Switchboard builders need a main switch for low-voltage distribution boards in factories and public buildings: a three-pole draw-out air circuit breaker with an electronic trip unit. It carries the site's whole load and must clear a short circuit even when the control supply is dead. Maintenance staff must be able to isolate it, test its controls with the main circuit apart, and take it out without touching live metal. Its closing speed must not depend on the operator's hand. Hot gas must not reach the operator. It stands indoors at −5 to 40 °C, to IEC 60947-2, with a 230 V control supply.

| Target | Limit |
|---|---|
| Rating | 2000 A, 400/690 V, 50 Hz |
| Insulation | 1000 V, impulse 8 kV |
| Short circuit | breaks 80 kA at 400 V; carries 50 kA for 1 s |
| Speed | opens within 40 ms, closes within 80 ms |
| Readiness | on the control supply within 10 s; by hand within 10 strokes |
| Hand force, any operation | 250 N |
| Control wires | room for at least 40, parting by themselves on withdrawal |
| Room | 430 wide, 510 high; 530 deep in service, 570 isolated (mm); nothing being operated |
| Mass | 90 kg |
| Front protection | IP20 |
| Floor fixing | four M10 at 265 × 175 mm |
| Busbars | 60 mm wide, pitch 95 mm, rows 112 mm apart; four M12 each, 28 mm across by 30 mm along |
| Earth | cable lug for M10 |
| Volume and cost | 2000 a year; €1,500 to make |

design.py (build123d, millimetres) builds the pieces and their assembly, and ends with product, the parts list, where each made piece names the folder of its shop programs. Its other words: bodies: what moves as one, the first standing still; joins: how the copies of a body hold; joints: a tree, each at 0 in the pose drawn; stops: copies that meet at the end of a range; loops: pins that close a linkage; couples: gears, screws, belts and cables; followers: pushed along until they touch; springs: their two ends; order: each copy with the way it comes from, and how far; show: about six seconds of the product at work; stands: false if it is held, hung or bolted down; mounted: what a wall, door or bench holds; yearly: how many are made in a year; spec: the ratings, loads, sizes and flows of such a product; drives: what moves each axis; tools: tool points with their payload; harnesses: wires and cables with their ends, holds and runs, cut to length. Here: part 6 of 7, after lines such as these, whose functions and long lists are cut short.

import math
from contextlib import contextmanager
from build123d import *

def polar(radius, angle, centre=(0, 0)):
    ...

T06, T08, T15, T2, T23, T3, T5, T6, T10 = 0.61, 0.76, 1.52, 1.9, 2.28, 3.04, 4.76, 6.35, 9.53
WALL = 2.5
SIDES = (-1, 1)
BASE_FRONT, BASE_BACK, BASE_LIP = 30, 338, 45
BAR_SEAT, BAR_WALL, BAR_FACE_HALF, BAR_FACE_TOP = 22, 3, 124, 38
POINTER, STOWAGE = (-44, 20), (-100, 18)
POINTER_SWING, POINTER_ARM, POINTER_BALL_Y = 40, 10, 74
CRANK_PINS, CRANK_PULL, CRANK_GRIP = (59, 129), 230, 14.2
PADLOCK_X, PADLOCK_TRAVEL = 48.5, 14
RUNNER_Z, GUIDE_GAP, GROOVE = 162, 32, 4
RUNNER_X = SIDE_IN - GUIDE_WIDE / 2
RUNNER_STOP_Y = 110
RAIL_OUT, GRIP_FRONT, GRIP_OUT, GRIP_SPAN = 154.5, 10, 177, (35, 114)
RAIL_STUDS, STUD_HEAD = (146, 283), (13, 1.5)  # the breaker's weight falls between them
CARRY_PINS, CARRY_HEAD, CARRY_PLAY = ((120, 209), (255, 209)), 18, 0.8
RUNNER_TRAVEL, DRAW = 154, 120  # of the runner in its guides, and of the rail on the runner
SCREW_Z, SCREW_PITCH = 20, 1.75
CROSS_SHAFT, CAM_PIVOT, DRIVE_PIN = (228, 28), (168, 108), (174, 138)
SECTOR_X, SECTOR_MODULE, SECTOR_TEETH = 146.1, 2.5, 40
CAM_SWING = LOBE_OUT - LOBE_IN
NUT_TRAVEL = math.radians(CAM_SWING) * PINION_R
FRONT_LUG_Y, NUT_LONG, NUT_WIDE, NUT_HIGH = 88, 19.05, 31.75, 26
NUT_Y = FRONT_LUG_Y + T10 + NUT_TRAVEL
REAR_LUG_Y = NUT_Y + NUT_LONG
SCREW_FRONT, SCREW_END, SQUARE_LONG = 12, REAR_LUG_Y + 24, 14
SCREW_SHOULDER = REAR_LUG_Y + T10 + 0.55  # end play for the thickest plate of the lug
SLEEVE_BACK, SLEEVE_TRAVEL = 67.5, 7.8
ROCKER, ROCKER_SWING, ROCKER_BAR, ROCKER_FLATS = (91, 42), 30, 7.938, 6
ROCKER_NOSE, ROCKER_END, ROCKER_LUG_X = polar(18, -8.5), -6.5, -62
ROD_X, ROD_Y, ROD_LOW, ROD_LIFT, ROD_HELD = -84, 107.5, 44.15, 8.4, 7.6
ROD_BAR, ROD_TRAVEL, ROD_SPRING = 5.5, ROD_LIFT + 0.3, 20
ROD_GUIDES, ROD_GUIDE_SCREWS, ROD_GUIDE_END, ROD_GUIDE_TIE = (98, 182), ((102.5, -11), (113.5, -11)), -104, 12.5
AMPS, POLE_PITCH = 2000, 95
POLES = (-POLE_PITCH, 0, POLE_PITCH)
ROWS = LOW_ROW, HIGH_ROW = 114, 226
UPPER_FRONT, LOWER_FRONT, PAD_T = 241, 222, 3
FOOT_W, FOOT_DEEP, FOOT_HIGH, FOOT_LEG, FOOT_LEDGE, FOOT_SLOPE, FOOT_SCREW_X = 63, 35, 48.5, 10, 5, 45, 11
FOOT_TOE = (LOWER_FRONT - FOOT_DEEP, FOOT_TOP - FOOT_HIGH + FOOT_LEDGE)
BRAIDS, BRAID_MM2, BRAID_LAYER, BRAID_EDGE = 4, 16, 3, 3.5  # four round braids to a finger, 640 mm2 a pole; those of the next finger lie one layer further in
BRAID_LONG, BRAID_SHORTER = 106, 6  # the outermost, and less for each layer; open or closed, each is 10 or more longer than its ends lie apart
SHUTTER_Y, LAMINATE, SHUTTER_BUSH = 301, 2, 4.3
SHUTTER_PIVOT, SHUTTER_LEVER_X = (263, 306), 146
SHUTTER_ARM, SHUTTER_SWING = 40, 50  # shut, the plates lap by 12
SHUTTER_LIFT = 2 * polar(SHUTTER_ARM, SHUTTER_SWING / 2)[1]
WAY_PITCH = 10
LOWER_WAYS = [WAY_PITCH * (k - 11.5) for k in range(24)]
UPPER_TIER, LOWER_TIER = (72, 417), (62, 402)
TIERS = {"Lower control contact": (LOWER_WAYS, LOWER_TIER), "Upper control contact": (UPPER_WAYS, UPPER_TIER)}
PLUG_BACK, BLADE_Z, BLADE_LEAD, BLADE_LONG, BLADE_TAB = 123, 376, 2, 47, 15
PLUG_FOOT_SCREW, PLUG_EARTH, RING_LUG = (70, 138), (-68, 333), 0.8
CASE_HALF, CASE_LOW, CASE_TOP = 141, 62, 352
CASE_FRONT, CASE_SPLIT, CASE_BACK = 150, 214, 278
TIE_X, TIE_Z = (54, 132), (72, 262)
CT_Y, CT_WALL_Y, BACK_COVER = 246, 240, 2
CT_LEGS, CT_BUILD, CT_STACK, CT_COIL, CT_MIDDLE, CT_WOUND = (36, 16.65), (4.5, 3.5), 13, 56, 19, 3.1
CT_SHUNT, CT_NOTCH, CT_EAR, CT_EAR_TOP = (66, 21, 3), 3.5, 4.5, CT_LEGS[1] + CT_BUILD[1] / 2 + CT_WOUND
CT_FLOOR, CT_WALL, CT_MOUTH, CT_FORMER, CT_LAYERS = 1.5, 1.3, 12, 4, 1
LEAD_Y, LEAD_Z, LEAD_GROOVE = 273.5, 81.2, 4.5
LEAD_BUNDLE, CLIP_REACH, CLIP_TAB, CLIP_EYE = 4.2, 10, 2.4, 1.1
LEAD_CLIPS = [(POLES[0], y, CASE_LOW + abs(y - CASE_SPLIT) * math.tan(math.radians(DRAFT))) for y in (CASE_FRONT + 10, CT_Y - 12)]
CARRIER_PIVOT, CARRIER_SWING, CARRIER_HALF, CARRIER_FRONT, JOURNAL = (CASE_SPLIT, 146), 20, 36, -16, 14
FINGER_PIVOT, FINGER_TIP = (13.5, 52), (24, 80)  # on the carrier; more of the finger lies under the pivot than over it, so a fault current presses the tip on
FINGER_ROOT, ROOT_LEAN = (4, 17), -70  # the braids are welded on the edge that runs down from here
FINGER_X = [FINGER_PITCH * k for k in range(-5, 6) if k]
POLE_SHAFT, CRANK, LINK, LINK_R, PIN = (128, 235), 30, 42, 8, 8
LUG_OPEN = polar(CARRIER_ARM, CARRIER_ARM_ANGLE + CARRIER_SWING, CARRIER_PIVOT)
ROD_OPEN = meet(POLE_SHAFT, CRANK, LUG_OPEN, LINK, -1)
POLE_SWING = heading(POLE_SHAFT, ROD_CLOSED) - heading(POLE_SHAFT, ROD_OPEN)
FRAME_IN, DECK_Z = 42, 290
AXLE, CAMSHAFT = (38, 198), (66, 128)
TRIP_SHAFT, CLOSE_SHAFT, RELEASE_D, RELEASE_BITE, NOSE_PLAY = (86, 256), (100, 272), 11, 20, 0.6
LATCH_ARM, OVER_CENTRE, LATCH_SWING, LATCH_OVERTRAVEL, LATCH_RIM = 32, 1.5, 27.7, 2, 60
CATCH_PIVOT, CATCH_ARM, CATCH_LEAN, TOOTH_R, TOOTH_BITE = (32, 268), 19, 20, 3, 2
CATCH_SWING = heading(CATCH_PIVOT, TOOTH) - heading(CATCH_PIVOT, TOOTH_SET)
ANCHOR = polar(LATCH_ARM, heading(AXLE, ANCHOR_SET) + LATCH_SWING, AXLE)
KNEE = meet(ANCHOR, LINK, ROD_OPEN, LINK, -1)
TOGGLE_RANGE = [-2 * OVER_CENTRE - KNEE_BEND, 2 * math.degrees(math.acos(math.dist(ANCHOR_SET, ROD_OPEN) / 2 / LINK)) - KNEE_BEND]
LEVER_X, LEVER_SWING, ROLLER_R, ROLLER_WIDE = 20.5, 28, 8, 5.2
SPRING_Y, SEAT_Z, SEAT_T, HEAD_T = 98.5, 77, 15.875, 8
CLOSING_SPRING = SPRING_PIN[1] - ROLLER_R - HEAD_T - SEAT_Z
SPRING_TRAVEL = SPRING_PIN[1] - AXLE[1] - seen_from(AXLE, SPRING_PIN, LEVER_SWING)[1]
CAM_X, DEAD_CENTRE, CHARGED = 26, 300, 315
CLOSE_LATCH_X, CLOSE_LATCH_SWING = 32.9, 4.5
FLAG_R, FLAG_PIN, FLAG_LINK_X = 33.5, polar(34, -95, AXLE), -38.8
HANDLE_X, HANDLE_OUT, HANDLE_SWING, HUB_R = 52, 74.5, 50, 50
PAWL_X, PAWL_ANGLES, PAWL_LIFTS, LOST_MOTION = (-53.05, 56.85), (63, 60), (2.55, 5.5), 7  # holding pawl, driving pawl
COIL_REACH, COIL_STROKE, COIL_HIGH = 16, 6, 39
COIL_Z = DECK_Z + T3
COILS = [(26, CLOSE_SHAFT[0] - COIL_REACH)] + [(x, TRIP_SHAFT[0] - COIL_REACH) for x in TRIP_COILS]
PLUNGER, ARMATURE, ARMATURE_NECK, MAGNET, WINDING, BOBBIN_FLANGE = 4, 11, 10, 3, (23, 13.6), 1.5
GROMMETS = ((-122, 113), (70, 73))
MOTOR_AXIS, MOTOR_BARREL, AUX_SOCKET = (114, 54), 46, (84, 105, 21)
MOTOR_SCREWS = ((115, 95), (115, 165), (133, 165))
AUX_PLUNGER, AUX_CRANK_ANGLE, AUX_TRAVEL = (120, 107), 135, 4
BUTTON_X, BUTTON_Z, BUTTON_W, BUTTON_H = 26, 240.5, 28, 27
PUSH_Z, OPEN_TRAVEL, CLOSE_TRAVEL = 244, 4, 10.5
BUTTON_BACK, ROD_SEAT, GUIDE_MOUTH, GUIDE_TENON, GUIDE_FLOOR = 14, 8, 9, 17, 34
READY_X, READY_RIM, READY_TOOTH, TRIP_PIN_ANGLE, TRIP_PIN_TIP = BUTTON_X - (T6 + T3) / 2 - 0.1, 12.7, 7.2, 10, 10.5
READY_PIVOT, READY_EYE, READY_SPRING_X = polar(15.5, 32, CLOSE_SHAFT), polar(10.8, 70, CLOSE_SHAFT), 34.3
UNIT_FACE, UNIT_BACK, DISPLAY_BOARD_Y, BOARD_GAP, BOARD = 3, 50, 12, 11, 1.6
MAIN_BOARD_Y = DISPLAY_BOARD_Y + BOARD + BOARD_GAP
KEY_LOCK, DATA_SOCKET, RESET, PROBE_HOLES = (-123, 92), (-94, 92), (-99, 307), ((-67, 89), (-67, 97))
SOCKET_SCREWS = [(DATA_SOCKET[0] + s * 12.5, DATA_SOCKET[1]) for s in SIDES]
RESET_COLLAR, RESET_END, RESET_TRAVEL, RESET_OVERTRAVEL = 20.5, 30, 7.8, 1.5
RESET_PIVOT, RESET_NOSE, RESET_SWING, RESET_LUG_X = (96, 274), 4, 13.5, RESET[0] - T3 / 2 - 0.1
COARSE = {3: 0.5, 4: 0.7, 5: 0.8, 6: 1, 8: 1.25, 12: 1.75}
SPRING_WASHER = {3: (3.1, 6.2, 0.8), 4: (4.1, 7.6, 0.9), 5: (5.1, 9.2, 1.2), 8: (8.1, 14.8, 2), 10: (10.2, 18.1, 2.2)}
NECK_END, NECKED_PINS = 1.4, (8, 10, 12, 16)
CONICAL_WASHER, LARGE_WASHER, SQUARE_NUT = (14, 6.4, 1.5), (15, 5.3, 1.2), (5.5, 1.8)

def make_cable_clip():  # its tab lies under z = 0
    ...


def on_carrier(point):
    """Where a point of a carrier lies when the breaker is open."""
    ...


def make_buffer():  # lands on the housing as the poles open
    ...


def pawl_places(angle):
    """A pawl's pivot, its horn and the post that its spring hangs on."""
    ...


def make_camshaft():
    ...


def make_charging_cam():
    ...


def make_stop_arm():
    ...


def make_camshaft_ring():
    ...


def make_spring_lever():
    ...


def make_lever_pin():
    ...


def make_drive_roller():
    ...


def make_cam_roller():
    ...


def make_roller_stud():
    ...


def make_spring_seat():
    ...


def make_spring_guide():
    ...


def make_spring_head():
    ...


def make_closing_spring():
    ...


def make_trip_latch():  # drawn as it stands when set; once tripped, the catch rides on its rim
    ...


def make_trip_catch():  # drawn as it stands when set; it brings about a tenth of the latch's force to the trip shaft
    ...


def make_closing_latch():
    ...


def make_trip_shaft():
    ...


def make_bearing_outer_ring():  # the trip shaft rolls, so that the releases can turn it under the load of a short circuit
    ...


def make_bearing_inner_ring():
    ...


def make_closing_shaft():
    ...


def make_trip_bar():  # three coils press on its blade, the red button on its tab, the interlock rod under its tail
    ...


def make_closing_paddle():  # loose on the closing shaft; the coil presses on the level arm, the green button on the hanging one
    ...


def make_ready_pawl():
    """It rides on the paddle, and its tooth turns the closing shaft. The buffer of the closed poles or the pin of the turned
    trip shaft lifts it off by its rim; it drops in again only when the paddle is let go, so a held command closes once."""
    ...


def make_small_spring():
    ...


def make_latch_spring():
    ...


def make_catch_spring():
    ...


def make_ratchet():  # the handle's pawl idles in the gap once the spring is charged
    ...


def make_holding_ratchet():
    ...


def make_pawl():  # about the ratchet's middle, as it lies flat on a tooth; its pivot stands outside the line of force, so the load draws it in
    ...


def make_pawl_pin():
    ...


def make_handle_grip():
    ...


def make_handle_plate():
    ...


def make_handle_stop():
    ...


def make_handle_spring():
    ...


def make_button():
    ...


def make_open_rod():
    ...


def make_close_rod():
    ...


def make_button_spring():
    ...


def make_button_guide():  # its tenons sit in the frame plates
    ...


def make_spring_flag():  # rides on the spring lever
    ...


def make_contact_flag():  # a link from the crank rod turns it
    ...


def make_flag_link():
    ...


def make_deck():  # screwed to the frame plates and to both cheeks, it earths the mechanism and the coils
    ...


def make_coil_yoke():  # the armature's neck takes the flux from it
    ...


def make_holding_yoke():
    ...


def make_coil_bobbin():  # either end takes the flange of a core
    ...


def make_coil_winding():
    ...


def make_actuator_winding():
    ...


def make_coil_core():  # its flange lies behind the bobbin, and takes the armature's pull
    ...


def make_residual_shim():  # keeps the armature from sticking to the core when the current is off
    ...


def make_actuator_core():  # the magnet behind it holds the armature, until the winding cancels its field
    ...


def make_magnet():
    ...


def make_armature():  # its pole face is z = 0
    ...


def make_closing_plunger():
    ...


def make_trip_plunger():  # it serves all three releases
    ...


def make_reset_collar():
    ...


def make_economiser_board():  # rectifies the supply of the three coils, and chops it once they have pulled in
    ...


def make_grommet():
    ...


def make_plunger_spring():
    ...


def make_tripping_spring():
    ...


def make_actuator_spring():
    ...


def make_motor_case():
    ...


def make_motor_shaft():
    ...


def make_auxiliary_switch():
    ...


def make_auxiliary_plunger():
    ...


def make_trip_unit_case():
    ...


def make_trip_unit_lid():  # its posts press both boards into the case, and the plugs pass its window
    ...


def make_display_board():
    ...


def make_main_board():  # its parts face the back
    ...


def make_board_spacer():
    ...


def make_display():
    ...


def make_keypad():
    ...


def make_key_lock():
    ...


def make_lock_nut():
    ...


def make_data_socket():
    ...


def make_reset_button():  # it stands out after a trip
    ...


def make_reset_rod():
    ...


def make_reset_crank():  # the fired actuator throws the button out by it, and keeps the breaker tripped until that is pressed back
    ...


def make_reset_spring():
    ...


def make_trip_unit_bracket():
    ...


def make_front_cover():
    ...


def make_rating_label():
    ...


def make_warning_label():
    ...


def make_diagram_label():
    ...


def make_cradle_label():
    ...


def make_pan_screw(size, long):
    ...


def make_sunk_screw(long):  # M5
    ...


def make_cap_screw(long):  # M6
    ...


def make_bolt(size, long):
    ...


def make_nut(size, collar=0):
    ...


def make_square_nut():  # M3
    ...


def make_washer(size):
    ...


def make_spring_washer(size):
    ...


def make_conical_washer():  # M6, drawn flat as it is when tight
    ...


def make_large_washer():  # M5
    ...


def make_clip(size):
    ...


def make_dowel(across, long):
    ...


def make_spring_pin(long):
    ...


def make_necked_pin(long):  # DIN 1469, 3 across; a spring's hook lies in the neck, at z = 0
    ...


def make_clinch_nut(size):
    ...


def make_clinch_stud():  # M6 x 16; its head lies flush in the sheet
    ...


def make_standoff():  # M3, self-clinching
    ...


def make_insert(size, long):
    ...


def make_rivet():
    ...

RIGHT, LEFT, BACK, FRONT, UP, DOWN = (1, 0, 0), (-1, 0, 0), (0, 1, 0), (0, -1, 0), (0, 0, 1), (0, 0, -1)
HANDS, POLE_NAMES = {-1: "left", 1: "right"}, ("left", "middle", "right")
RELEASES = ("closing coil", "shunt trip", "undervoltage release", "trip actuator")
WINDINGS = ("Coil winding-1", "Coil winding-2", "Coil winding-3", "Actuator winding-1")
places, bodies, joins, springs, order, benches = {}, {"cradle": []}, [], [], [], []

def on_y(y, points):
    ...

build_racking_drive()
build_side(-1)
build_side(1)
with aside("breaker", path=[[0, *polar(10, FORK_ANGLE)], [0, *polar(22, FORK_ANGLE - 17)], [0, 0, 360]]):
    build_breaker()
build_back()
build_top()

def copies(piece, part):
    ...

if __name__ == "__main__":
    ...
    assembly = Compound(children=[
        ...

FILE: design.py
        *copies("Camshaft", make_camshaft()),  # Camshaft
        *copies("Charging cam", make_charging_cam()),  # Charging cam
        *copies("Stop arm", make_stop_arm()),  # Stop arm
        *copies("Camshaft ring", make_camshaft_ring()),  # Camshaft ring
        *copies("Spring lever", make_spring_lever()),  # Spring lever
        *copies("Lever pin", make_lever_pin()),  # Lever pin
        *copies("Drive roller", make_drive_roller()),  # Drive roller
        *copies("Cam roller", make_cam_roller()),  # Cam roller
        *copies("Roller stud", make_roller_stud()),  # Roller stud
        *copies("Spring seat", make_spring_seat()),  # Spring seat
        *copies("Spring guide", make_spring_guide()),  # Spring guide
        *copies("Spring head", make_spring_head()),  # Spring head
        *copies("Closing spring", make_closing_spring()),  # Closing spring
        *copies("Trip latch", make_trip_latch()),  # Trip latch
        *copies("Trip catch", make_trip_catch()),  # Trip catch
        *copies("Closing latch", make_closing_latch()),  # Closing latch
        *copies("Trip shaft", make_trip_shaft()),  # Trip shaft
        *copies("Bearing outer ring", make_bearing_outer_ring()),  # Bearing outer ring
        *copies("Bearing inner ring", make_bearing_inner_ring()),  # Bearing inner ring
        *copies("Closing shaft", make_closing_shaft()),  # Closing shaft
        *copies("Trip bar", make_trip_bar()),  # Trip bar
        *copies("Closing paddle", make_closing_paddle()),  # Closing paddle
        *copies("Ready pawl", make_ready_pawl()),  # Ready pawl
        *copies("Small spring", make_small_spring()),  # Small spring
        *copies("Latch spring", make_latch_spring()),  # Latch spring
        *copies("Catch spring", make_catch_spring()),  # Catch spring
        *copies("Ratchet", make_ratchet()),  # Ratchet
        *copies("Holding ratchet", make_holding_ratchet()),  # Holding ratchet
        *copies("Pawl", make_pawl()),  # Pawl
        *copies("Pawl pin", make_pawl_pin()),  # Pawl pin
        *copies("Handle grip", make_handle_grip()),  # Handle grip
        *copies("Buffer", make_buffer()),  # Buffer
        *copies("Handle plate", make_handle_plate()),  # Handle plate
        *copies("Handle stop", make_handle_stop()),  # Handle stop
        *copies("Handle spring", make_handle_spring()),  # Handle spring
        *copies("Open button", make_button()),  # Open button
        *copies("Close button", make_button()),  # Close button
        *copies("Open rod", make_open_rod()),  # Open rod
        *copies("Close rod", make_close_rod()),  # Close rod
        *copies("Button spring", make_button_spring()),  # Button spring
        *copies("Button guide", make_button_guide()),  # Button guide
        *copies("Spring flag", make_spring_flag()),  # Spring flag
        *copies("Contact flag", make_contact_flag()),  # Contact flag
        *copies("Flag link", make_flag_link()),  # Flag link
        *copies("Deck", make_deck()),  # Deck
        *copies("Standoff M3x12", make_standoff()),  # Standoff M3x12
        *copies("Grommet", make_grommet()),  # Grommet
        *copies("Cable clip", make_cable_clip()),  # Cable clip
        *copies("Economiser board", make_economiser_board()),  # Economiser board
        *copies("Reset collar", make_reset_collar()),  # Reset collar
        *copies("Coil yoke", make_coil_yoke()),  # Coil yoke
        *copies("Trip plunger", make_trip_plunger()),  # Trip plunger
        *copies("Coil bobbin", make_coil_bobbin()),  # Coil bobbin
        *copies("Coil winding", make_coil_winding()),  # Coil winding
        *copies("Coil core", make_coil_core()),  # Coil core
        *copies("Residual shim", make_residual_shim()),  # Residual shim
        *copies("Closing plunger", make_closing_plunger()),  # Closing plunger
        *copies("Plunger spring", make_plunger_spring()),  # Plunger spring
        *copies("Armature", make_armature()),  # Armature
        *copies("Tripping spring", make_tripping_spring()),  # Tripping spring
        *copies("Actuator spring", make_actuator_spring()),  # Actuator spring
        *copies("Holding yoke", make_holding_yoke()),  # Holding yoke
        *copies("Actuator winding", make_actuator_winding()),  # Actuator winding
        *copies("Actuator core", make_actuator_core()),  # Actuator core
        *copies("Magnet", make_magnet()),  # Magnet
        *copies("Motor case", make_motor_case()),  # Motor case
        *copies("Motor shaft", make_motor_shaft()),  # Motor shaft
        *copies("Auxiliary switch", make_auxiliary_switch()),  # Auxiliary switch
        *copies("Auxiliary plunger", make_auxiliary_plunger()),  # Auxiliary plunger
        *copies("Trip unit case", make_trip_unit_case()),  # Trip unit case
        *copies("Trip unit lid", make_trip_unit_lid()),  # Trip unit lid
        *copies("Display board", make_display_board()),  # Display board
        *copies("Board spacer", make_board_spacer()),  # Board spacer
        *copies("Main board", make_main_board()),  # Main board
        *copies("Display", make_display()),  # Display
        *copies("Keypad", make_keypad()),  # Keypad
        *copies("Key lock", make_key_lock()),  # Key lock
        *copies("Lock nut", make_lock_nut()),  # Lock nut
        *copies("Data socket", make_data_socket()),  # Data socket
        *copies("Reset button", make_reset_button()),  # Reset button
        *copies("Reset rod", make_reset_rod()),  # Reset rod
        *copies("Reset crank", make_reset_crank()),  # Reset crank
        *copies("Reset spring", make_reset_spring()),  # Reset spring
        *copies("Trip unit bracket", make_trip_unit_bracket()),  # Trip unit bracket
        *copies("Front cover", make_front_cover()),  # Front cover
        *copies("Rating label", make_rating_label()),  # Rating label
        *copies("Warning label", make_warning_label()),  # Warning label
        *copies("Diagram label", make_diagram_label()),  # Diagram label
        *copies("Cradle label", make_cradle_label()),  # Cradle label
        *copies("Tapping screw 2.9x9.5", make_pan_screw(2.9, 9.5)),  # Tapping screw 2.9x9.5
        *copies("Tapping screw 2.9x22", make_pan_screw(2.9, 22)),  # Tapping screw 2.9x22
        *copies("Screw M3x6", make_pan_screw(3, 6)),  # Screw M3x6
        *copies("Screw M3x8", make_pan_screw(3, 8)),  # Screw M3x8
        *copies("Screw M4x6", make_pan_screw(4, 6)),  # Screw M4x6
        *copies("Screw M4x8", make_pan_screw(4, 8)),  # Screw M4x8
        *copies("Screw M4x12", make_pan_screw(4, 12)),  # Screw M4x12
        *copies("Tapping screw 4.2x19", make_pan_screw(4.2, 19)),  # Tapping screw 4.2x19
        *copies("Tapping screw 4.8x13", make_pan_screw(4.8, 13)),  # Tapping screw 4.8x13
        *copies("Screw M5x12", make_pan_screw(5, 12)),  # Screw M5x12
        *copies("Screw M5x16", make_pan_screw(5, 16)),  # Screw M5x16
        *copies("Screw M5x50", make_pan_screw(5, 50)),  # Screw M5x50
        *copies("Screw M5x60", make_pan_screw(5, 60)),  # Screw M5x60
        *copies("Sunk screw M5x12", make_sunk_screw(12)),  # Sunk screw M5x12
        *copies("Sunk screw M5x20", make_sunk_screw(20)),  # Sunk screw M5x20
        *copies("Cap screw M6x25", make_cap_screw(25)),  # Cap screw M6x25
        *copies("Cap screw M6x140", make_cap_screw(140)),  # Cap screw M6x140
        *copies("Bolt M6x16", make_bolt(6, 16)),  # Bolt M6x16
        *copies("Bolt M6x20", make_bolt(6, 20)),  # Bolt M6x20
        *copies("Bolt M6x40", make_bolt(6, 40)),  # Bolt M6x40
        *copies("Bolt M6x45", make_bolt(6, 45)),  # Bolt M6x45
        *copies("Bolt M8x16", make_bolt(8, 16)),  # Bolt M8x16
        *copies("Bolt M8x25", make_bolt(8, 25)),  # Bolt M8x25
        *copies("Bolt M10x20", make_bolt(10, 20)),  # Bolt M10x20
        *copies("Bolt M10x35", make_bolt(10, 35)),  # Bolt M10x35
        *copies("Nut M4", make_nut(4)),  # Nut M4
        *copies("Nut M6", make_nut(6)),  # Nut M6
        *copies("Nut M8", make_nut(8)),  # Nut M8
        *copies("Lock nut M8", make_nut(8, 2.4)),  # Lock nut M8
        *copies("Nut M10", make_nut(10)),  # Nut M10
        *copies("Clinch nut M4", make_clinch_nut(4)),  # Clinch nut M4
        *copies("Clinch nut M5", make_clinch_nut(5)),  # Clinch nut M5
        *copies("Clinch stud M6x16", make_clinch_stud()),  # Clinch stud M6x16
        *copies("Washer M4", make_washer(4)),  # Washer M4
        *copies("Washer M5", make_washer(5)),  # Washer M5
        *copies("Washer M6", make_washer(6)),  # Washer M6
        *copies("Washer M8", make_washer(8)),  # Washer M8
        *copies("Washer M10", make_washer(10)),  # Washer M10
        *copies("Spring washer M3", make_spring_washer(3)),  # Spring washer M3
        *copies("Spring washer M4", make_spring_washer(4)),  # Spring washer M4
        *copies("Spring washer M5", make_spring_washer(5)),  # Spring washer M5
        *copies("Spring washer M8", make_spring_washer(8)),  # Spring washer M8
        *copies("Spring washer M10", make_spring_washer(10)),  # Spring washer M10
        *copies("Conical washer M6", make_conical_washer()),  # Conical washer M6
        *copies("Large washer M5", make_large_washer()),  # Large washer M5
        *copies("Square nut M3", make_square_nut()),  # Square nut M3
        *copies("Clip 4", make_clip(4)),  # Clip 4
        *copies("Clip 6", make_clip(6)),  # Clip 6
        *copies("Clip 8", make_clip(8)),  # Clip 8
        *copies("Clip 9", make_clip(9)),  # Clip 9
        *copies("Clip 12", make_clip(12)),  # Clip 12
        *copies("Pin 3x12", make_dowel(3, 12)),  # Pin 3x12
        *copies("Pin 3x16", make_dowel(3, 16)),  # Pin 3x16
        *copies("Pin 3x26", make_dowel(3, 26)),  # Pin 3x26
        *copies("Pin 4x12", make_dowel(4, 12)),  # Pin 4x12
        *copies("Pin 4x18", make_dowel(4, 18)),  # Pin 4x18
        *copies("Pin 4x20", make_dowel(4, 20)),  # Pin 4x20
        *copies("Pin 5x8", make_dowel(5, 8)),  # Pin 5x8
        *copies("Pin 5x30", make_dowel(5, 30)),  # Pin 5x30
        *copies("Necked pin 3x8", make_necked_pin(8)),  # Necked pin 3x8
        *copies("Necked pin 3x10", make_necked_pin(10)),  # Necked pin 3x10
        *copies("Necked pin 3x12", make_necked_pin(12)),  # Necked pin 3x12
        *copies("Necked pin 3x16", make_necked_pin(16)),  # Necked pin 3x16
        *copies("Spring pin 2x10", make_spring_pin(10)),  # Spring pin 2x10
        *copies("Spring pin 2x16", make_spring_pin(16)),  # Spring pin 2x16
        *copies("Insert M5", make_insert(5, 8)),  # Insert M5
        *copies("Heat-set insert M3x4", make_insert(3, 4)),  # Heat-set insert M3x4
        *copies("Rivet", make_rivet()),  # Rivet
    ])

# ---------------------------------------------------------------- product

GREEN, YELLOW_ZINC, ZINC, BLACK_STEEL, SILVERED = "#b9c8b8 paint", "#b8a25c zinc steel", "zinc steel", "blackened steel", "silver"
BLACK, DARK, IVORY, RED = "#1e1f21 plastic", "#3a3c3f plastic", "#dcdccb plastic", "#c0281e plastic"
SHEET, PLATE, FREE_CUTTING, SHAFTING, HARDENED = "steel DC01", "mild steel S235", "free-cutting steel 11SMnPb30", "steel C45", "case-hardening steel 16MnCr5"
STRUCTURAL, TEMPERED = "structural steel S355", "alloy steel 42CrMo4"

MADE = [
    (SHEET, GREEN, "Left side plate, Right side plate, Top beam, Top plate"),
    (SHEET, YELLOW_ZINC, "Base, Nut plate, Left cheek, Right cheek, Deck, Coil yoke, Holding yoke, Rod guide, Reset crank, Plug bracket, Trip unit bracket, Shutter lever, Flag link, Trip bar, Rocker finger, Rocker lever, Position cam"),
    (SHEET, ZINC, "Left rail grip, Right rail grip, Arc plate, Arc runner, Wire clamp"),
    (PLATE, YELLOW_ZINC, "Screw lug, Thrust lug, Shaft lug, Tie bar, Travelling nut, Cross shaft, Carrying pin, Left frame plate, Right frame plate, Handle stop, Closing paddle, Spring seat, Rocker shaft, Rocker lug"),
    (PLATE, ZINC, "Lower guide, Upper guide, Rail, Tapped strip"),
    (PLATE, BLACK_STEEL, "Padlock slide"),
    (STRUCTURAL, YELLOW_ZINC, "Rack, Sector, Drive pin, Pole shaft, Pole crank, Handle plate"),
    (STRUCTURAL, BLACK_STEEL, "Runner"),
    (TEMPERED, BLACK_STEEL, "Frame pillar, Knee stop, Main axle, Finger pin, Crank arm"),
    ("cold-heading steel C10C", ZINC, "Rail stud"),
    (FREE_CUTTING, YELLOW_ZINC, "Guide spacer, Cam sleeve, Shutter stud, Shutter sleeve, Axle sleeve, Catch sleeve, Camshaft ring, Opening post, Spring guide, Open rod, Close rod, Reset rod, Interlock rod, Reset collar"),
    (FREE_CUTTING, ZINC, "Crank grip, Crank shank, Coil core, Actuator core, Armature"),
    (SHAFTING, BLACK_STEEL, "Lead screw, Pinion, Cam stud, Camshaft, Crank rod"),
    (HARDENED, BLACK_STEEL, "Racking cam, Stop bush, Link, Carrier pin, Buffer pin, Toggle pin, Charging cam, Stop arm, Spring lever, Cam roller, Roller stud, Lever pin, Drive roller, Spring head, Trip latch, Trip catch, Closing latch, Trip shaft, Closing shaft, Ratchet, Holding ratchet, Pawl, Ready pawl, Pawl pin"),
    ("spring steel", BLACK_STEEL, "Finger spring, Closing spring, Button spring, Plunger spring, Tripping spring, Actuator spring, Reset spring"),
    ("spring steel", "steel", "Opening spring, Small spring, Latch spring, Catch spring, Handle spring, Shutter spring, Return spring"),
    ("stainless steel 304", "stainless steel", "Closing plunger, Trip plunger, Bridge cage, Terminal bracket"),
    ("stainless spring steel 301", "stainless steel", "Bridge leaf"),
    ("copper ETP", SILVERED, "Upper bar, Lower bar, Braid foot, Rear terminal, Bridge finger"),
    ("copper ETP", "copper", "Contact finger, Horn finger"),
    ("silver contact AgNi", SILVERED, "Contact pad"),
    ("silver contact AgSnO2", SILVERED, "Contact tip"),
    ("phosphor bronze", "bronze", "Camshaft bush"),
    ("copper CuCr1Zr", SILVERED, "Earth spring"),
    ("phosphor bronze", SILVERED, "Lower control contact, Upper control contact"),
    ("brass C260", SILVERED, "Plug blade"),
    ("copper winding", "copper", "CT winding, Measuring coil, Coil winding, Actuator winding"),
    ("electrical steel M400-50A", "steel", "CT core, CT shunt"),
    ("BMC", DARK, "Front housing, Rear housing, Carrier"),
    ("BMC", BLACK, "Terminal support, Bearing half"),
    ("BMC", "#9c2f24 plastic", "Chute jacket, Chute lid"),
    ("GPO-3 laminate", "#8a8648 plastic", "Fixed shutter, Moving shutter, Back cover, Beam liner, Top liner"),
    ("GPO-3 laminate", BLACK, "Arc shield"),
    ("vulcanised fibre", "#7d2a22 plastic", "Chute baffle"),
    ("PBT-GF30 V0", IVORY, "Terminal block, Block shield, Plug strip"),
    ("PBT-GF30 V0", BLACK, "CT case, CT lid, Measuring former, Coil bobbin"),
    ("acetal (POM)", BLACK, "Interlock sleeve"),
    ("PA6-GF30", BLACK, "Front bar, Handle grip, Button guide, Shutter guide, Pointer spindle"),
    ("PC-ABS V0", "#c3cac5 plastic", "Front cover, Pointer"),
    ("PC-ABS V0", BLACK, "Trip unit case, Trip unit lid"),
    ("PC V0", RED, "Open button, Reset button, Contact flag"),
    ("PC V0", "#14855a plastic", "Close button"),
    ("PC V0", "#e6e6dc plastic", "Spring flag"),
    ("PC V0", "#9a96dc clear", "Terminal hood"),
    ("rubber PU", "#c8742a plastic", "Buffer"),
    ("silicone", "#5fa8d8 plastic", "Keypad"),
    ("FR4", "#1f6b3a plastic", "Display board, Main board, Economiser board"),
    ("polyester film", "#4f7f9c plastic", "Rating label"),
    ("polyester film", "#e2cb1e plastic", "Warning label, Cradle label"),
    ("polyester film", "#8fa0a0 plastic", "Diagram label"),
    ("polyester film", IVORY, "Residual shim, Gap film"),
]
STANDARDS = {"Screw": "ISO7045", "Sunk screw": "ISO10642", "Cap screw": "ISO4762", "Bolt": "ISO4017", "Tapping screw": "TAPPING", "Nut": "ISO4032", "Clinch nut": "CLINCH", "Clinch stud": "STUD", "Standoff": "STANDOFF", "Heat-set insert": "INSERT", "Washer": "ISO7089", "Pin": "ISO2338", "Spring pin": "ISO8752", "Clip": "DIN6799"}
MOTOR = "gear motor 230 V 85 W, 10 rpm, 30 N m, with freewheel and limit switch"
SWITCH = "auxiliary switch, six changeover contacts 230 V 6 A, with plunger and Mini-Fit socket"


def thread(male, d, pitch, start, end):
    return {"male": male, "d": d, "pitch": pitch, "from": list(start), "to": list(end)}


pieces = {name: {"folder": name.lower().replace(" ", "_"), "material": material, "finish": finish} for material, finish, names in MADE for name in names.split(", ")}
for name in places:
    kind, _, size = name.rpartition(" ")
    if kind in STANDARDS and name not in pieces:
        pieces[name] = {"bought": f"{STANDARDS[kind]} {size}", "finish": ZINC if name == "Screw M3x6" else YELLOW_ZINC}
pieces.update({
    "Lock nut M8": {"bought": "ISO7040 M8"},
    "Insert M5": {"bought": "press-in insert M5x8 for thermosets, knurled", "material": "brass C360", "finish": "brass", "grams": 0.6, "threads": [thread(False, 5, COARSE[5], (0, 0, 0), (0, 0, -8))]},
    "Rivet": {"bought": f"RIVET 3x{T2 + LAMINATE}"},
    **{f"Spring washer M{size}": {"bought": f"spring lock washer M{size}, DIN 127 B, {bore} x {outside} x {thick}", "material": "spring steel", "finish": YELLOW_ZINC, "grams": round(size**3 / 350, 1)} for size, (bore, outside, thick) in SPRING_WASHER.items()},
    "Conical washer M6": {"bought": "conical spring washer M6, DIN 6796, 6.4 x 14 x 1.5", "material": "spring steel", "finish": BLACK_STEEL, "grams": 1.4},
    "Large washer M5": {"bought": "large washer M5, DIN 9021, 5.3 x 15 x 1.2", "material": PLATE, "finish": YELLOW_ZINC, "grams": 1.5},
    "Square nut M3": {"bought": "square nut M3, DIN 562, 5.5 x 5.5 x 1.8", "material": PLATE, "finish": ZINC, "grams": 0.35, "threads": [thread(False, 3, COARSE[3], (0, 0, 0), (0, 0, SQUARE_NUT[1]))]},
    **{f"Necked pin 3x{long}": {"bought": f"grooved pin with neck 3 x {long}, DIN 1469", "material": FREE_CUTTING, "finish": YELLOW_ZINC, "grams": long / 20} for long in NECKED_PINS},
    "Magnet": {"bought": "ring magnet 11 x 4.5 x 3, magnetised along, neodymium N42", "material": "neodymium", "finish": "chrome", "grams": 1.8},
    **{f"Bearing {part} ring": {"bought": "flanged ball bearing F61700-2Z, 10 x 15 x 4, flange 16.5", "material": "bearing steel 100Cr6", "finish": "steel", "grams": grams} for part, grams in (("outer", 1.5), ("inner", 0.6))},
    "Grommet": {"bought": "rubber grommet for a 20 mm hole, 20 x 15, 3 mm panel", "material": "rubber", "finish": "black rubber", "grams": 1.8, "flexible": True},
    "Cable clip": {"bought": "nylon cable clamp for a bundle of 4.2, 8 wide, hole 3.2", "material": "PA6", "finish": IVORY, "grams": 0.4},
    "Board spacer": {"bought": "nylon round spacer M3 x 11, plain, outside 6", "material": "PA6", "finish": IVORY, "grams": 0.3},
    "Motor case": {"bought": MOTOR, "material": "aluminium A380", "finish": "aluminium", "grams": 2700, "threads": [thread(False, 5, 0.8, (CASE_HALF, *p), (CASE_HALF - 12, *p)) for p in MOTOR_SCREWS]},
    "Motor shaft": {"bought": MOTOR, "material": SHAFTING, "finish": "steel", "grams": 100},
    "Auxiliary switch": {"bought": SWITCH, "material": "PA6-GF30", "finish": DARK, "grams": 120},
    "Auxiliary plunger": {"bought": SWITCH, "material": "acetal (POM)", "finish": IVORY, "grams": 4},
    "Display": {"bought": "LED display, four digits of 14.2, red, 2 V 0.3 W", "material": "PC", "finish": "#6e1414 plastic", "grams": 8},
    "Key lock": {"bought": "key switch M12, 24 V 1 A, with nut", "material": "zinc", "finish": "chrome", "grams": 15, "threads": [thread(True, 12, 1, (0, 0, 0), (0, 0, -10))]},
    "Lock nut": {"bought": "key switch M12, 24 V 1 A, with nut", "material": "brass C360", "finish": "chrome", "grams": 2, "threads": [thread(False, 12, 1, (0, 0, 0), (0, 0, 3))]},
    "Data socket": {"bought": "D-sub socket, nine ways, with M3 bushes", "material": "PBT-GF30", "finish": "#2f6fb8 plastic", "grams": 7, "threads": [thread(False, 3, 0.5, (x - DATA_SOCKET[0], 0, 0), (x - DATA_SOCKET[0], 0, -4)) for x, _ in SOCKET_SCREWS]},
})
for name in ("Bridge leaf", *TIERS):
    pieces[name]["flexible"] = True
pieces["Rail stud"]["set"] = True
pieces["Open button"]["folder"] = pieces["Close button"]["folder"] = "button"
pieces["Lead screw"]["threads"] = [thread(True, 12, SCREW_PITCH, (0, 0, FRONT_LUG_Y + T10 + 2), (0, 0, REAR_LUG_Y)), thread(True, 8, COARSE[8], (0, 0, SCREW_SHOULDER + 1.9), (0, 0, SCREW_END))]
pieces["Travelling nut"]["threads"] = [thread(False, 12, SCREW_PITCH, (0, 0, 0), (0, 0, NUT_LONG))]


def hinge(name, on, moves, at, axis=RIGHT, **more):
    return {"name": name, "type": "hinge", "on": on, "moves": moves, "at": list(at), "axis": list(axis), **more}


def slide(name, on, moves, at, axis, travel, **more):
    return {"name": name, "type": "slide", "on": on, "moves": moves, "at": list(at), "axis": list(axis), "range": [0, travel], **more}


def pinned(first, second, at):
    return {"between": [first, second], "at": list(at), "axis": list(RIGHT)}


def follows(joint, own, others, toward=0):
    return {"joint": joint, "between": [own, *others.split(", ")], **({"toward": toward} if toward else {"pushed": True})}


def stop(joint, at, *between):
    return {"joint": joint, "at": at, "between": list(between)}


joints = [
    hinge("crank", "cradle", "lead screw", (0, FRONT_LUG_Y, SCREW_Z), FRONT),
    slide("nut", "cradle", "nut plate", (0, NUT_Y, SCREW_Z), FRONT, NUT_TRAVEL),
    hinge("cross shaft", "cradle", "cross shaft", (0, *CROSS_SHAFT), LEFT),
    hinge("pointer", "cradle", "pointer", (POINTER[0], BAR_SEAT, POINTER[1]), FRONT, range=[0, 2 * POINTER_SWING]),
    slide("rack", "cradle", "right runner", (RUNNER_X, RUNNER_STOP_Y, RUNNER_Z), FRONT, RUNNER_TRAVEL),  # the cams drive the breaker through its stroke, and that takes rails and runners along; the rest is drawn by hand
    slide("draw", "right runner", "rails", (RUNNER_X, RAIL_STUDS[0], RUNNER_Z), FRONT, DRAW, after={"rack": RUNNER_TRAVEL, "left runner": DRAW}),  # only the breaker ties the two rails together
    slide("left runner", "rails", "left runner", (-RUNNER_X, RAIL_STUDS[0], RUNNER_Z), BACK, DRAW, after={"rack": RUNNER_TRAVEL}),  # it goes with its rail as far as its stop pin, and stays behind there
    slide("lift", "rails", "breaker", (RAIL_OUT, *CARRY_PINS[0]), UP, 160, after={"rack": RUNNER_TRAVEL, "left runner": DRAW, "draw": DRAW}, comes_out=True, lifts_off=True),
    slide("stowed crank", "cradle", "crank grip", (STOWAGE[0], BAR_SEAT, STOWAGE[1]), FRONT, CRANK_PULL, comes_out=True),
    hinge("crank arm", "crank grip", "crank arm", (STOWAGE[0], CRANK_PINS[0], STOWAGE[1]), UP, range=[-90, 90], after={"stowed crank": CRANK_PULL}, holds_by="hand"),
    hinge("crank shank", "crank arm", "crank shank", (STOWAGE[0], CRANK_PINS[1], STOWAGE[1]), UP, range=[-90, 90], after={"stowed crank": CRANK_PULL}, holds_by="hand"),
    slide("interlock sleeve", "cradle", "interlock sleeve", (0, BASE_FRONT, SCREW_Z), BACK, SLEEVE_TRAVEL),  # the crank pushes it as it goes on the lead screw
    hinge("rocker", "cradle", "rocker", (ROCKER_LUG_X, *ROCKER), range=[0, ROCKER_SWING]),
    slide("padlock slide", "cradle", "padlock slide", (PADLOCK_X, BAR_SEAT, SCREW_Z), FRONT, PADLOCK_TRAVEL),
    slide("shutter", "cradle", "shutter", (0, SHUTTER_Y, HIGH_ROW), DOWN, SHUTTER_LIFT),
    hinge("handle", "breaker", "handle", (HANDLE_X, *CAMSHAFT), range=[0, HANDLE_SWING]),
    hinge("charge", "breaker", "camshaft", (0, *CAMSHAFT), after={"closing coil": COIL_STROKE}),  # one way only, by the motor or the handle's pawl; the green button frees it too
    hinge("holding pawl", "breaker", "holding pawl", (PAWL_X[0], *pawl_places(PAWL_ANGLES[0])[0]), range=[-12, 6]),
    hinge("driving pawl", "handle", "driving pawl", (PAWL_X[1], *pawl_places(PAWL_ANGLES[1])[0]), range=[-12, 6]),
    hinge("spring lever", "breaker", "spring lever", (0, *AXLE), range=[-LEVER_SWING, 0]),
    slide("spring head", "breaker", "spring head", (0, SPRING_Y, SEAT_Z + CLOSING_SPRING / 2), DOWN, SPRING_TRAVEL),
    hinge("closing latch", "breaker", "closing latch", (CLOSE_LATCH_X, *AXLE), range=[0, CLOSE_LATCH_SWING]),
    hinge("trip latch", "breaker", "trip latch", (0, *AXLE), range=[-LATCH_SWING - LATCH_OVERTRAVEL, 0], after={"charge": CHARGED, "open button": OPEN_TRAVEL}),  # it sets with no button pressed, as the falling catch turns the trip shaft aside
    hinge("trip catch", "breaker", "trip catch", (0, *CATCH_PIVOT), range=[-CATCH_SWING - 2, 2]),
    hinge("poles", "breaker", "pole shaft", (0, *POLE_SHAFT), range=[0, POLE_SWING], after={"charge": CHARGED, "trip latch": -LATCH_SWING}),  # the closing spring drives it through lever and toggle
    hinge("rear link", "pole shaft", "rear link", (0, *ROD_OPEN)),
    hinge("toggle", "rear link", "front links", (0, *KNEE), LEFT, range=TOGGLE_RANGE, after={"charge": CHARGED, "trip latch": -LATCH_SWING}),
    hinge("contact flag", "breaker", "contact flag", (FLAG_LINK_X, *AXLE)),
    hinge("flag link", "pole shaft", "flag link", (FLAG_LINK_X, *ROD_OPEN)),
    hinge("trip shaft", "breaker", "trip shaft", (0, *TRIP_SHAFT), range=[0, 24]),
    hinge("closing paddle", "breaker", "closing paddle", (BUTTON_X, *CLOSE_SHAFT), range=[0, 24]),
    hinge("ready pawl", "closing paddle", "ready pawl", (READY_X, *READY_PIVOT), LEFT, range=[0, 19]),
    hinge("closing shaft", "breaker", "closing shaft", (0, *CLOSE_SHAFT), range=[0, 27]),
    slide("open button", "breaker", "open button", (-BUTTON_X, GUIDE_FLOOR, PUSH_Z), BACK, OPEN_TRAVEL),
    slide("close button", "breaker", "close button", (BUTTON_X, GUIDE_FLOOR, PUSH_Z), BACK, CLOSE_TRAVEL),

    slide("reset button", "breaker", "reset button", (RESET[0], RESET_END, RESET[1]), FRONT, RESET_TRAVEL, range=[-RESET_OVERTRAVEL, RESET_TRAVEL]),
    hinge("reset crank", "breaker", "reset crank", (RESET[0], *RESET_PIVOT), range=[0, RESET_SWING]),
    slide("auxiliary plunger", "breaker", "auxiliary plunger", (*AUX_PLUNGER, COIL_Z), DOWN, AUX_TRAVEL),
    *[slide(name, "breaker", name, (*point, COIL_Z), DOWN, COIL_STROKE) for name, point in zip(RELEASES, COILS)],
    slide("interlock rod", "breaker", "interlock rod", (ROD_X, ROD_Y, ROD_GUIDES[0]), UP, ROD_TRAVEL),
]
loops = [pinned("front links", "trip latch", (0, *ANCHOR)), pinned("flag link", "contact flag", (FLAG_LINK_X, *FLAG_PIN))]
couples = [  # the crank drives this train, which is counted back from the breaker's stroke
    {"follows": "cross shaft", "drive": "right cam", "ratio": 1, "between": ["Sector-2", "Racking cam-2"]},
    {"follows": "left cam", "drive": "cross shaft", "ratio": 1, "between": ["Racking cam-1", "Sector-1"]},
    {"follows": "nut", "drive": "cross shaft", "ratio": NUT_TRAVEL / CAM_SWING, "between": ["Rack-2", "Pinion-2"]},
    {"follows": "crank", "drive": "nut", "ratio": 360 / SCREW_PITCH, "between": ["Lead screw-1", "Travelling nut-1"], "left": True},
    {"follows": "pointer", "drive": "nut", "ratio": 2 * POINTER_SWING / NUT_TRAVEL, "between": ["Pointer spindle-1", "Nut plate-1"]},  # a ball in a sloping slot
]
followers = [
    follows("right cam", "Racking cam-2", "Drive pin-2"),
    follows("rocker", "Rocker finger-1", "Interlock sleeve-1", -1),
    follows("interlock rod", "Interlock rod-1", "Rocker lever-1, Position cam-1", -1),
    follows("spring lever", "Cam roller-2", "Charging cam-2", 1),
    follows("spring head", "Spring head-1", "Drive roller-2", -1),
    follows("closing latch", "Closing latch-1", "Stop arm-1", -1),
    follows("trip catch", "Trip catch-1", "Trip latch-1", -1),
    follows("holding pawl", "Pawl-1", "Holding ratchet-1", 1),
    follows("driving pawl", "Pawl-2", "Ratchet-1", 1),
    follows("trip shaft", "Trip bar-1", "Open rod-1, Trip plunger-1, Trip plunger-2, Trip plunger-3, Interlock rod-1", -1),
    follows("closing paddle", "Closing paddle-1", "Close rod-1, Closing plunger-1", -1),
    follows("ready pawl", "Ready pawl-1", "Pin 3x16-1, Buffer-1", -1),
    follows("closing shaft", "Pin 3x12-1", "Ready pawl-1", -1),
    follows("auxiliary plunger", "Auxiliary plunger-1", "Pole crank-7", 1),
    follows("reset crank", "Pin 4x18-1", "Reset collar-1", -1),
    follows("reset button", "Reset rod-1", "Reset crank-1", -1),  # pressed, it lifts the armature back on its magnet
]
stops = [
    stop("nut", 0, "Travelling nut-1", "Thrust lug-1"),
    stop("nut", NUT_TRAVEL, "Travelling nut-1", "Screw lug-1"),
    *[stop("rack", at, "Runner-2", "Pin 4x20-2") for at in (0, RUNNER_TRAVEL)],
    stop("interlock sleeve", 0, "Interlock sleeve-1", "Front bar-1"),
    stop("interlock sleeve", SLEEVE_TRAVEL, "Interlock sleeve-1", "Lead screw-1"),
    stop("padlock slide", 0, "Padlock slide-1", "Base-1"),
    stop("padlock slide", PADLOCK_TRAVEL, "Padlock slide-1", "Interlock sleeve-1"),
    *[stop(joint, at, f"Rail stud-{stud}", f"Runner-{k}") for k, joint in enumerate(("left runner", "draw"), 1) for at, stud in ((0, 2 * k), (DRAW, 2 * k - 1))],
    *[stop("shutter", at, "Moving shutter-1", "Shutter guide-1") for at in (0, SHUTTER_LIFT)],
    *[stop("handle", at, "Handle plate-1", "Handle stop-1") for at in (0, HANDLE_SWING)],
    stop("spring lever", 0, "Spring lever-2", "Knee stop-1"),
    stop("toggle", TOGGLE_RANGE[0], "Link-7", "Knee stop-1"),
    stop("trip latch", -LATCH_SWING - LATCH_OVERTRAVEL, "Trip latch-1", "Knee stop-1"),
    stop("poles", 0, "Buffer-1", "Front housing-1"),
    stop("closing shaft", 0, "Pin 3x26-1", "Deck-1"),
    stop("interlock rod", 0, bodies["interlock rod"][2], "Rod guide-1"),
    stop("interlock rod", ROD_TRAVEL, bodies["interlock rod"][1], "Rod guide-1"),
    stop("open button", OPEN_TRAVEL, "Open button-1", "Button guide-1"),
    stop("close button", CLOSE_TRAVEL, "Close button-1", "Button guide-1"),
    stop("reset button", -RESET_OVERTRAVEL, bodies["reset button"][2], "Trip unit lid-1"),
    stop("reset button", RESET_TRAVEL, "Reset button-1", "Trip unit case-1"),
]
for k, s in enumerate(SIDES, 1):
    hand = HANDS[s]
    joints += [
        hinge(f"{hand} cam", "cradle", f"{hand} cam", (s * SECTOR_X, *CAM_PIVOT), range=[0, CAM_SWING]),
        hinge(f"{hand} shutter lever", "cradle", f"{hand} shutter lever", (s * SHUTTER_LEVER_X, *SHUTTER_PIVOT), LEFT, range=[0, SHUTTER_SWING + 2]),
    ]
    followers.append(follows(f"{hand} shutter lever", f"Pin 5x8-{k}", f"{hand.title()} cheek-1", 1))
followers.append(follows("shutter", "Moving shutter-1", "Shutter lever-2", 1))
for k, (x, name) in enumerate(zip(POLES, POLE_NAMES)):
    joints += [
        hinge(f"{name} carrier", "breaker", f"{name} carrier", (x, *CARRIER_PIVOT)),
        hinge(f"{name} links", f"{name} carrier", f"{name} links", (x, *LUG_OPEN)),
        hinge(f"{name} fingers", f"{name} carrier", f"{name} fingers", (x, *on_carrier(FINGER_PIVOT)), range=[0, 8]),  # each of the ten turns by itself
    ]
    loops.append(pinned(f"{name} links", "pole shaft", (x, *ROD_OPEN)))
    followers.append(follows(f"{name} fingers", f"Contact tip-{k * len(FINGER_X) + 1}", f"Contact pad-{k + 1}", -1))


def tab(way):
    """The blade of a control way, counted from the left, and the tip of its tab."""
    number, (y, _) = ((way + 1) // 2, LOWER_TIER) if way % 2 else (len(LOWER_WAYS) + way // 2, UPPER_TIER)
    return f"Plug blade-{number}", [LOWER_WAYS[0] + WAY_PITCH / 2 * (way - 1), y - BLADE_LEAD + BLADE_LONG - T08 / 2, BLADE_Z - BLADE_TAB]


def tabs(first, last):
    blade, tip = tab((first + last) // 2)
    return wire_end(blade, "spade 2.8", tip, DOWN, pins={str(way): tab(way)[1] for way in range(first, last + 1)})


def wire_end(on, by, at, out, row=RIGHT, **more):
    return {"on": on, "by": by, "at": list(at), "out": list(out), "row": list(row), **more}


def coil_leads(k):
    x, y = COILS[k]
    return wire_end(WINDINGS[k], "lead", (x, y + WINDING[0] / 2, COIL_Z + COIL_HIGH - 6), BACK)


def socket_on(board, reference, **how):
    return {"board": f"{board} board-1", "ref": reference, **how}


def hold(at, way, **how):
    return {"at": list(at), "along": list(way), **how}


def guide_tie(k, radius):
    return hold((ROD_GUIDE_END - radius, ROD_Y, ROD_GUIDES[k] + ROD_GUIDE_TIE), UP, tie=f"Rod guide-{k + 1}")


def braids(pole):
    """Each finger hangs on its own braids, which bow forward round the foot's screws. Their ends are pressed solid and resistance-welded on the bench."""
    net, ends, runs, wires = f"L{pole + 1}", {}, [], []
    for k, (u, blade) in enumerate(zip(FINGER_X, bodies[f"{POLE_NAMES[pole]} fingers"])):
        for layer in range(k % 2, 2 * BRAIDS, 2):
            x, inward = POLES[pole] + u, BRAID_EDGE + layer * BRAID_LAYER
            top, foot = [f"{end}{k + 1}_{layer + 1}" for end in ("finger", "foot")]
            ends[top] = wire_end(blade, "weld", (x, *on_carrier(polar(inward, ROOT_LEAN, FINGER_ROOT))), (0, *polar(1, ROOT_LEAN + CARRIER_SWING - 90)))
            ends[foot] = wire_end(f"Braid foot-{pole + 1}", "weld", (x, *polar(inward, FOOT_SLOPE, FOOT_TOE)), (0, *polar(1, FOOT_SLOPE + 90)))
            runs.append([top, BRAID_LONG - layer * BRAID_SHORTER, foot])
            wires.append([net, f"{top}.1", f"{foot}.1", f"{BRAID_MM2} mm2 PTFE flex brown", AMPS / BRAIDS / len(FINGER_X)])
    return {"name": f"Braids {net}", "after": f"Braid foot-{pole + 1}", "ends": ends, "runs": runs, "wires": wires}


CONTROL, SIGNAL = "0.5 mm2", "AWG24"
UNIT_WAYS = {"L": 1, "N": 2, "FAULT_COM": 4, "FAULT_NO": 5, "FAULT_NC": 3, "ALARM_COM": 6, "ALARM_NO": 7, "SHED_COM": 8, "SHED_NO": 9}
harnesses = [
    *[braids(pole) for pole in range(len(POLES))],
    {
        "name": "Transformers",
        "after": "Interlock rod-1",
        "ends": {
            **{f"ct{k}": wire_end(f"CT winding-{2 * k - 1}", "solder", (x, LEAD_Y, LOW_ROW - CT_EAR_TOP + 0.7), DOWN, after=f"CT shunt-{2 * k}") for k, x in enumerate(POLES, 1)},  # in the shunt's notch, before the lid goes on
            **{f"coil{k}": wire_end(f"Measuring coil-{2 * k - 1}", "lead", (x, CT_Y + 4.5, LOW_ROW - CT_LEGS[1] - CT_FORMER / 2 - CT_LAYERS), DOWN, fitted_in_place=True) for k, x in enumerate(POLES, 1)},  # the lid goes on over the leads
            "unit": socket_on("Main", "J2", after="@trip unit", fitted_in_place=True),
        },
        "holds": {
            "right": hold((POLE_PITCH - 20, LEAD_Y - 2, 77), LEFT),
            "middle": hold((-20, LEAD_Y - 2, 77), LEFT),
            **{name: hold((x, y, z + CLIP_EYE), FRONT, by=f"Cable clip-{k}") for k, (name, (x, y, z)) in enumerate(zip(("front", "rear"), LEAD_CLIPS), 1)},
            "tie": guide_tie(0, 2.5),
        },
        "runs": [
            ["ct3", 28, "right", 94, [TIE_X[0], LEAD_Y, LEAD_Z], [20, LEAD_Y, 77], "middle"],
            ["coil3", 42, [POLE_PITCH - 3, CT_Y + 10, 77], "right"],
            ["ct2", 28, "middle", 108, [-TIE_X[0], LEAD_Y, LEAD_Z], [-84, LEAD_Y - 5, 74], [-94, CT_Y + 8, 66], "rear"],
            ["coil2", 42, [-3, CT_Y + 10, 77], "middle"],
            ["ct1", 54, [-POLE_PITCH, LEAD_Y - 6, 76], "rear"],
            ["coil1", 42, [-POLE_PITCH, CT_Y + 5, 69], "rear"],
            {"via": ["rear", 80, "front", 86, "tie", 90, "unit"], "cover": "sleeve"},
        ],
        "wires": [
            [net, lead, f"unit.{4 * k - 4 + n}", f"AWG26 PTFE {colour}", 0.3 if n < 3 else 0.001]
            for k in (1, 2, 3)
            for n, (net, lead, colour) in enumerate(((f"CT{k}A", f"ct{k}.1", "red"), (f"CT{k}B", f"ct{k}.2", "black"), (f"COIL{k}", f"coil{k}.1", "orange"), ("MID", f"coil{k}.2", "white")), 1)
        ],
    },
    {
        "name": "Panel",
        "after": "Main board-1",
        "ends": {
            "socket": wire_end("Data socket-1", "solder", (DATA_SOCKET[0], UNIT_FACE + WALL + 9, DATA_SOCKET[1]), BACK, pitch=2.77),
            "lock": wire_end("Key lock-1", "solder", (KEY_LOCK[0], UNIT_FACE + 18, KEY_LOCK[1]), BACK, pitch=5),
            "unit": socket_on("Main", "J5"),
        },
        "holds": {"dab": hold((-117, MAIN_BOARD_Y + BOARD + 2.2, 132), UP, by="glue", on="Main board-1")},
        "runs": [["socket", 62, [-105, 35, 108], "dab"], ["lock", 52, [-119, 35, 108], "dab", 73, [-108, 42, 170], "unit"]],
        "wires": [
            [net, end, f"unit.{n}", f"AWG26 {colour}", 0.1]
            for n, (net, end, colour) in enumerate((("DATA_A", "socket.1", "white"), ("DATA_B", "socket.2", "violet"), ("GND", "socket.3", "black"), ("+5V", "socket.4", "red"), ("LOCK", "lock.1", "orange"), ("GND", "lock.2", "black")), 1)
        ],
    },
    {
        "name": "Trip unit",
        "after": "@plug strip",
        "ends": {"ways": tabs(1, 9), "line": tabs(12, 14), "actuator": coil_leads(3), "mains": socket_on("Main", "J1", fitted_in_place=True), "trip": socket_on("Main", "J3"), "data": socket_on("Main", "J4")},
        "holds": {"top": hold((*GROMMETS[0], COIL_Z + 12), DOWN), "tie": guide_tie(1, 4)},
        "runs": [
            ["ways", 65, "top"],
            {"via": ["line", 95, "top"], "cover": "twisted"},
            ["actuator", 41, "top"],
            {"via": ["top", 120, [*GROMMETS[0], DECK_Z - 10], "tie"], "cover": "ties"},
            ["tie", 80, [-102, 88, 182], "mains"],
            ["tie", 88, [-114, 88, 178], "trip"],
            {"via": ["tie", 98, [-96, 88, 174], "data"], "cover": "twisted"},
        ],
        "wires": [
            *[[net, f"ways.{way}", f"mains.{n}", f"{CONTROL} {'blue' if net == 'N' else 'red'}", 0.05 if n < 3 else 2] for n, (net, way) in enumerate(UNIT_WAYS.items(), 1)],
            *[[net, f"line.{11 + n}", f"data.{n}", f"{SIGNAL} {colour}", 0.05] for n, (net, colour) in enumerate((("DATA_A", "white"), ("DATA_B", "violet"), ("GND", "black")), 1)],
            ["+24V", "actuator.1", "trip.1", f"{SIGNAL} orange", 0.25],
            ["FIRE", "actuator.2", "trip.2", f"{SIGNAL} grey", 0.25],
        ],
    },
    {
        "name": "Releases",
        "after": "@plug strip",
        "ends": {
            "ways": tabs(27, 32),
            "contacts": tabs(36, 47),
            "switch": wire_end("Auxiliary switch-1", "Mini-Fit 2x9", (*AUX_SOCKET[:2], COIL_Z + AUX_SOCKET[2]), LEFT, BACK),
            "board": socket_on("Economiser", "J1"),
            "CC": coil_leads(0),
            "ST": coil_leads(1),
            "UV": coil_leads(2),
        },
        "holds": {"right": hold((52, 116, 332), (1, 0, -1)), "left": hold((-8, 120, 338), FRONT)},
        "runs": [
            ["ways", 40, "right"],
            ["contacts", 50, "right"],
            ["switch", 31, "right", 80, "board", 28, "left"],
            ["left", 50, "CC"],
            ["left", 55, "ST"],
            ["left", 90, "UV"],
        ],
        "wires": [
            ["UV_IN", "ways.27", "board.4", f"{CONTROL} red", 0.7],
            ["ST_L", "ways.29", "switch.13", f"{CONTROL} red", 0.7],
            ["ST_IN", "switch.14", "board.10", f"{CONTROL} red", 0.7],
            ["CC_IN", "ways.31", "board.16", f"{CONTROL} red", 0.7],
            *[
                wire
                for k, coil in enumerate(("UV", "ST", "CC"))
                for wire in (
                    [f"{coil}_N", f"ways.{28 + 2 * k}", f"board.{6 * k + 3}", f"{CONTROL} blue", 0.7],
                    [f"{coil}+", f"board.{6 * k + 2}", f"{coil}.1", f"{SIGNAL} brown", 0.7],
                    [f"{coil}-", f"board.{6 * k + 1}", f"{coil}.2", f"{SIGNAL} grey", 0.7],
                )
            ],
            *[[f"AUX{k // 3 + 1}_{('COM', 'NO', 'NC')[k % 3]}", f"contacts.{36 + k - k % 3 + (k + 1) % 3}", f"switch.{k + 1}", f"{CONTROL} black", 2] for k in range(12)],
        ],
    },
    {
        "name": "Motor",
        "after": "@plug strip",
        "ends": {"ways": tabs(33, 35), "motor": wire_end("Motor case-1", "lead", (MOTOR_AXIS[0] - MOTOR_BARREL / 2, MOTOR_AXIS[1], 250), LEFT, UP)},
        "runs": [{"via": ["ways", 138, [54, 92, 340], [*GROMMETS[1], COIL_Z + 8], [*GROMMETS[1], DECK_Z - 8], "motor"], "cover": "sleeve"}],
        "wires": [[net, f"ways.{36 - n}", f"motor.{n}", f"{CONTROL} {colour}", 0.6] for n, (net, colour) in enumerate((("MOTOR_L", "red"), ("MOTOR_N", "blue"), ("CHARGED", "violet")), 1)],
    },
    {
        "name": "Earth",
        "after": "@plug strip",
        "ends": {"ways": tabs(20, 20), "frame": wire_end("Plug bracket-1", "ring M4", *on_y(CASE_FRONT - T2, [PLUG_EARTH]), UP, FRONT)},
        "runs": [["ways", 70, "frame"]],
        "wires": [["PE", "ways.20", "frame.1", "1 mm2 green-yellow"]],
    },
]

product = {
    "name": "Draw-out air circuit breaker, three poles, 2000 A",
    "yearly": 2000,
    "pieces": pieces,
    "bodies": bodies,
    "joins": joins,
    "joints": joints,
    "stops": stops,
    "loops": loops,
    "couples": couples,
    "followers": followers,
    "springs": springs,
    "drives": [
        {"joint": "charge", "by": ["Motor case-1", "Motor shaft-1"], "rated": 30, "peak": 45, "speed": 60, "brake": False},
        *[{"joint": name, "by": [winding, bodies[name][0]], "rated": 10, "peak": 25, "speed": 400, "brake": False} for name, winding in zip(RELEASES, WINDINGS)],  # in the last two a spring strikes when the coil lets go
    ],
    "tools": [{"on": "Contact tip-15", "at": [0, *on_carrier((FINGER_TIP[0] + PAD_T, FINGER_TIP[1]))], "payload_kg": 0}],  # the middle pole's moving contact
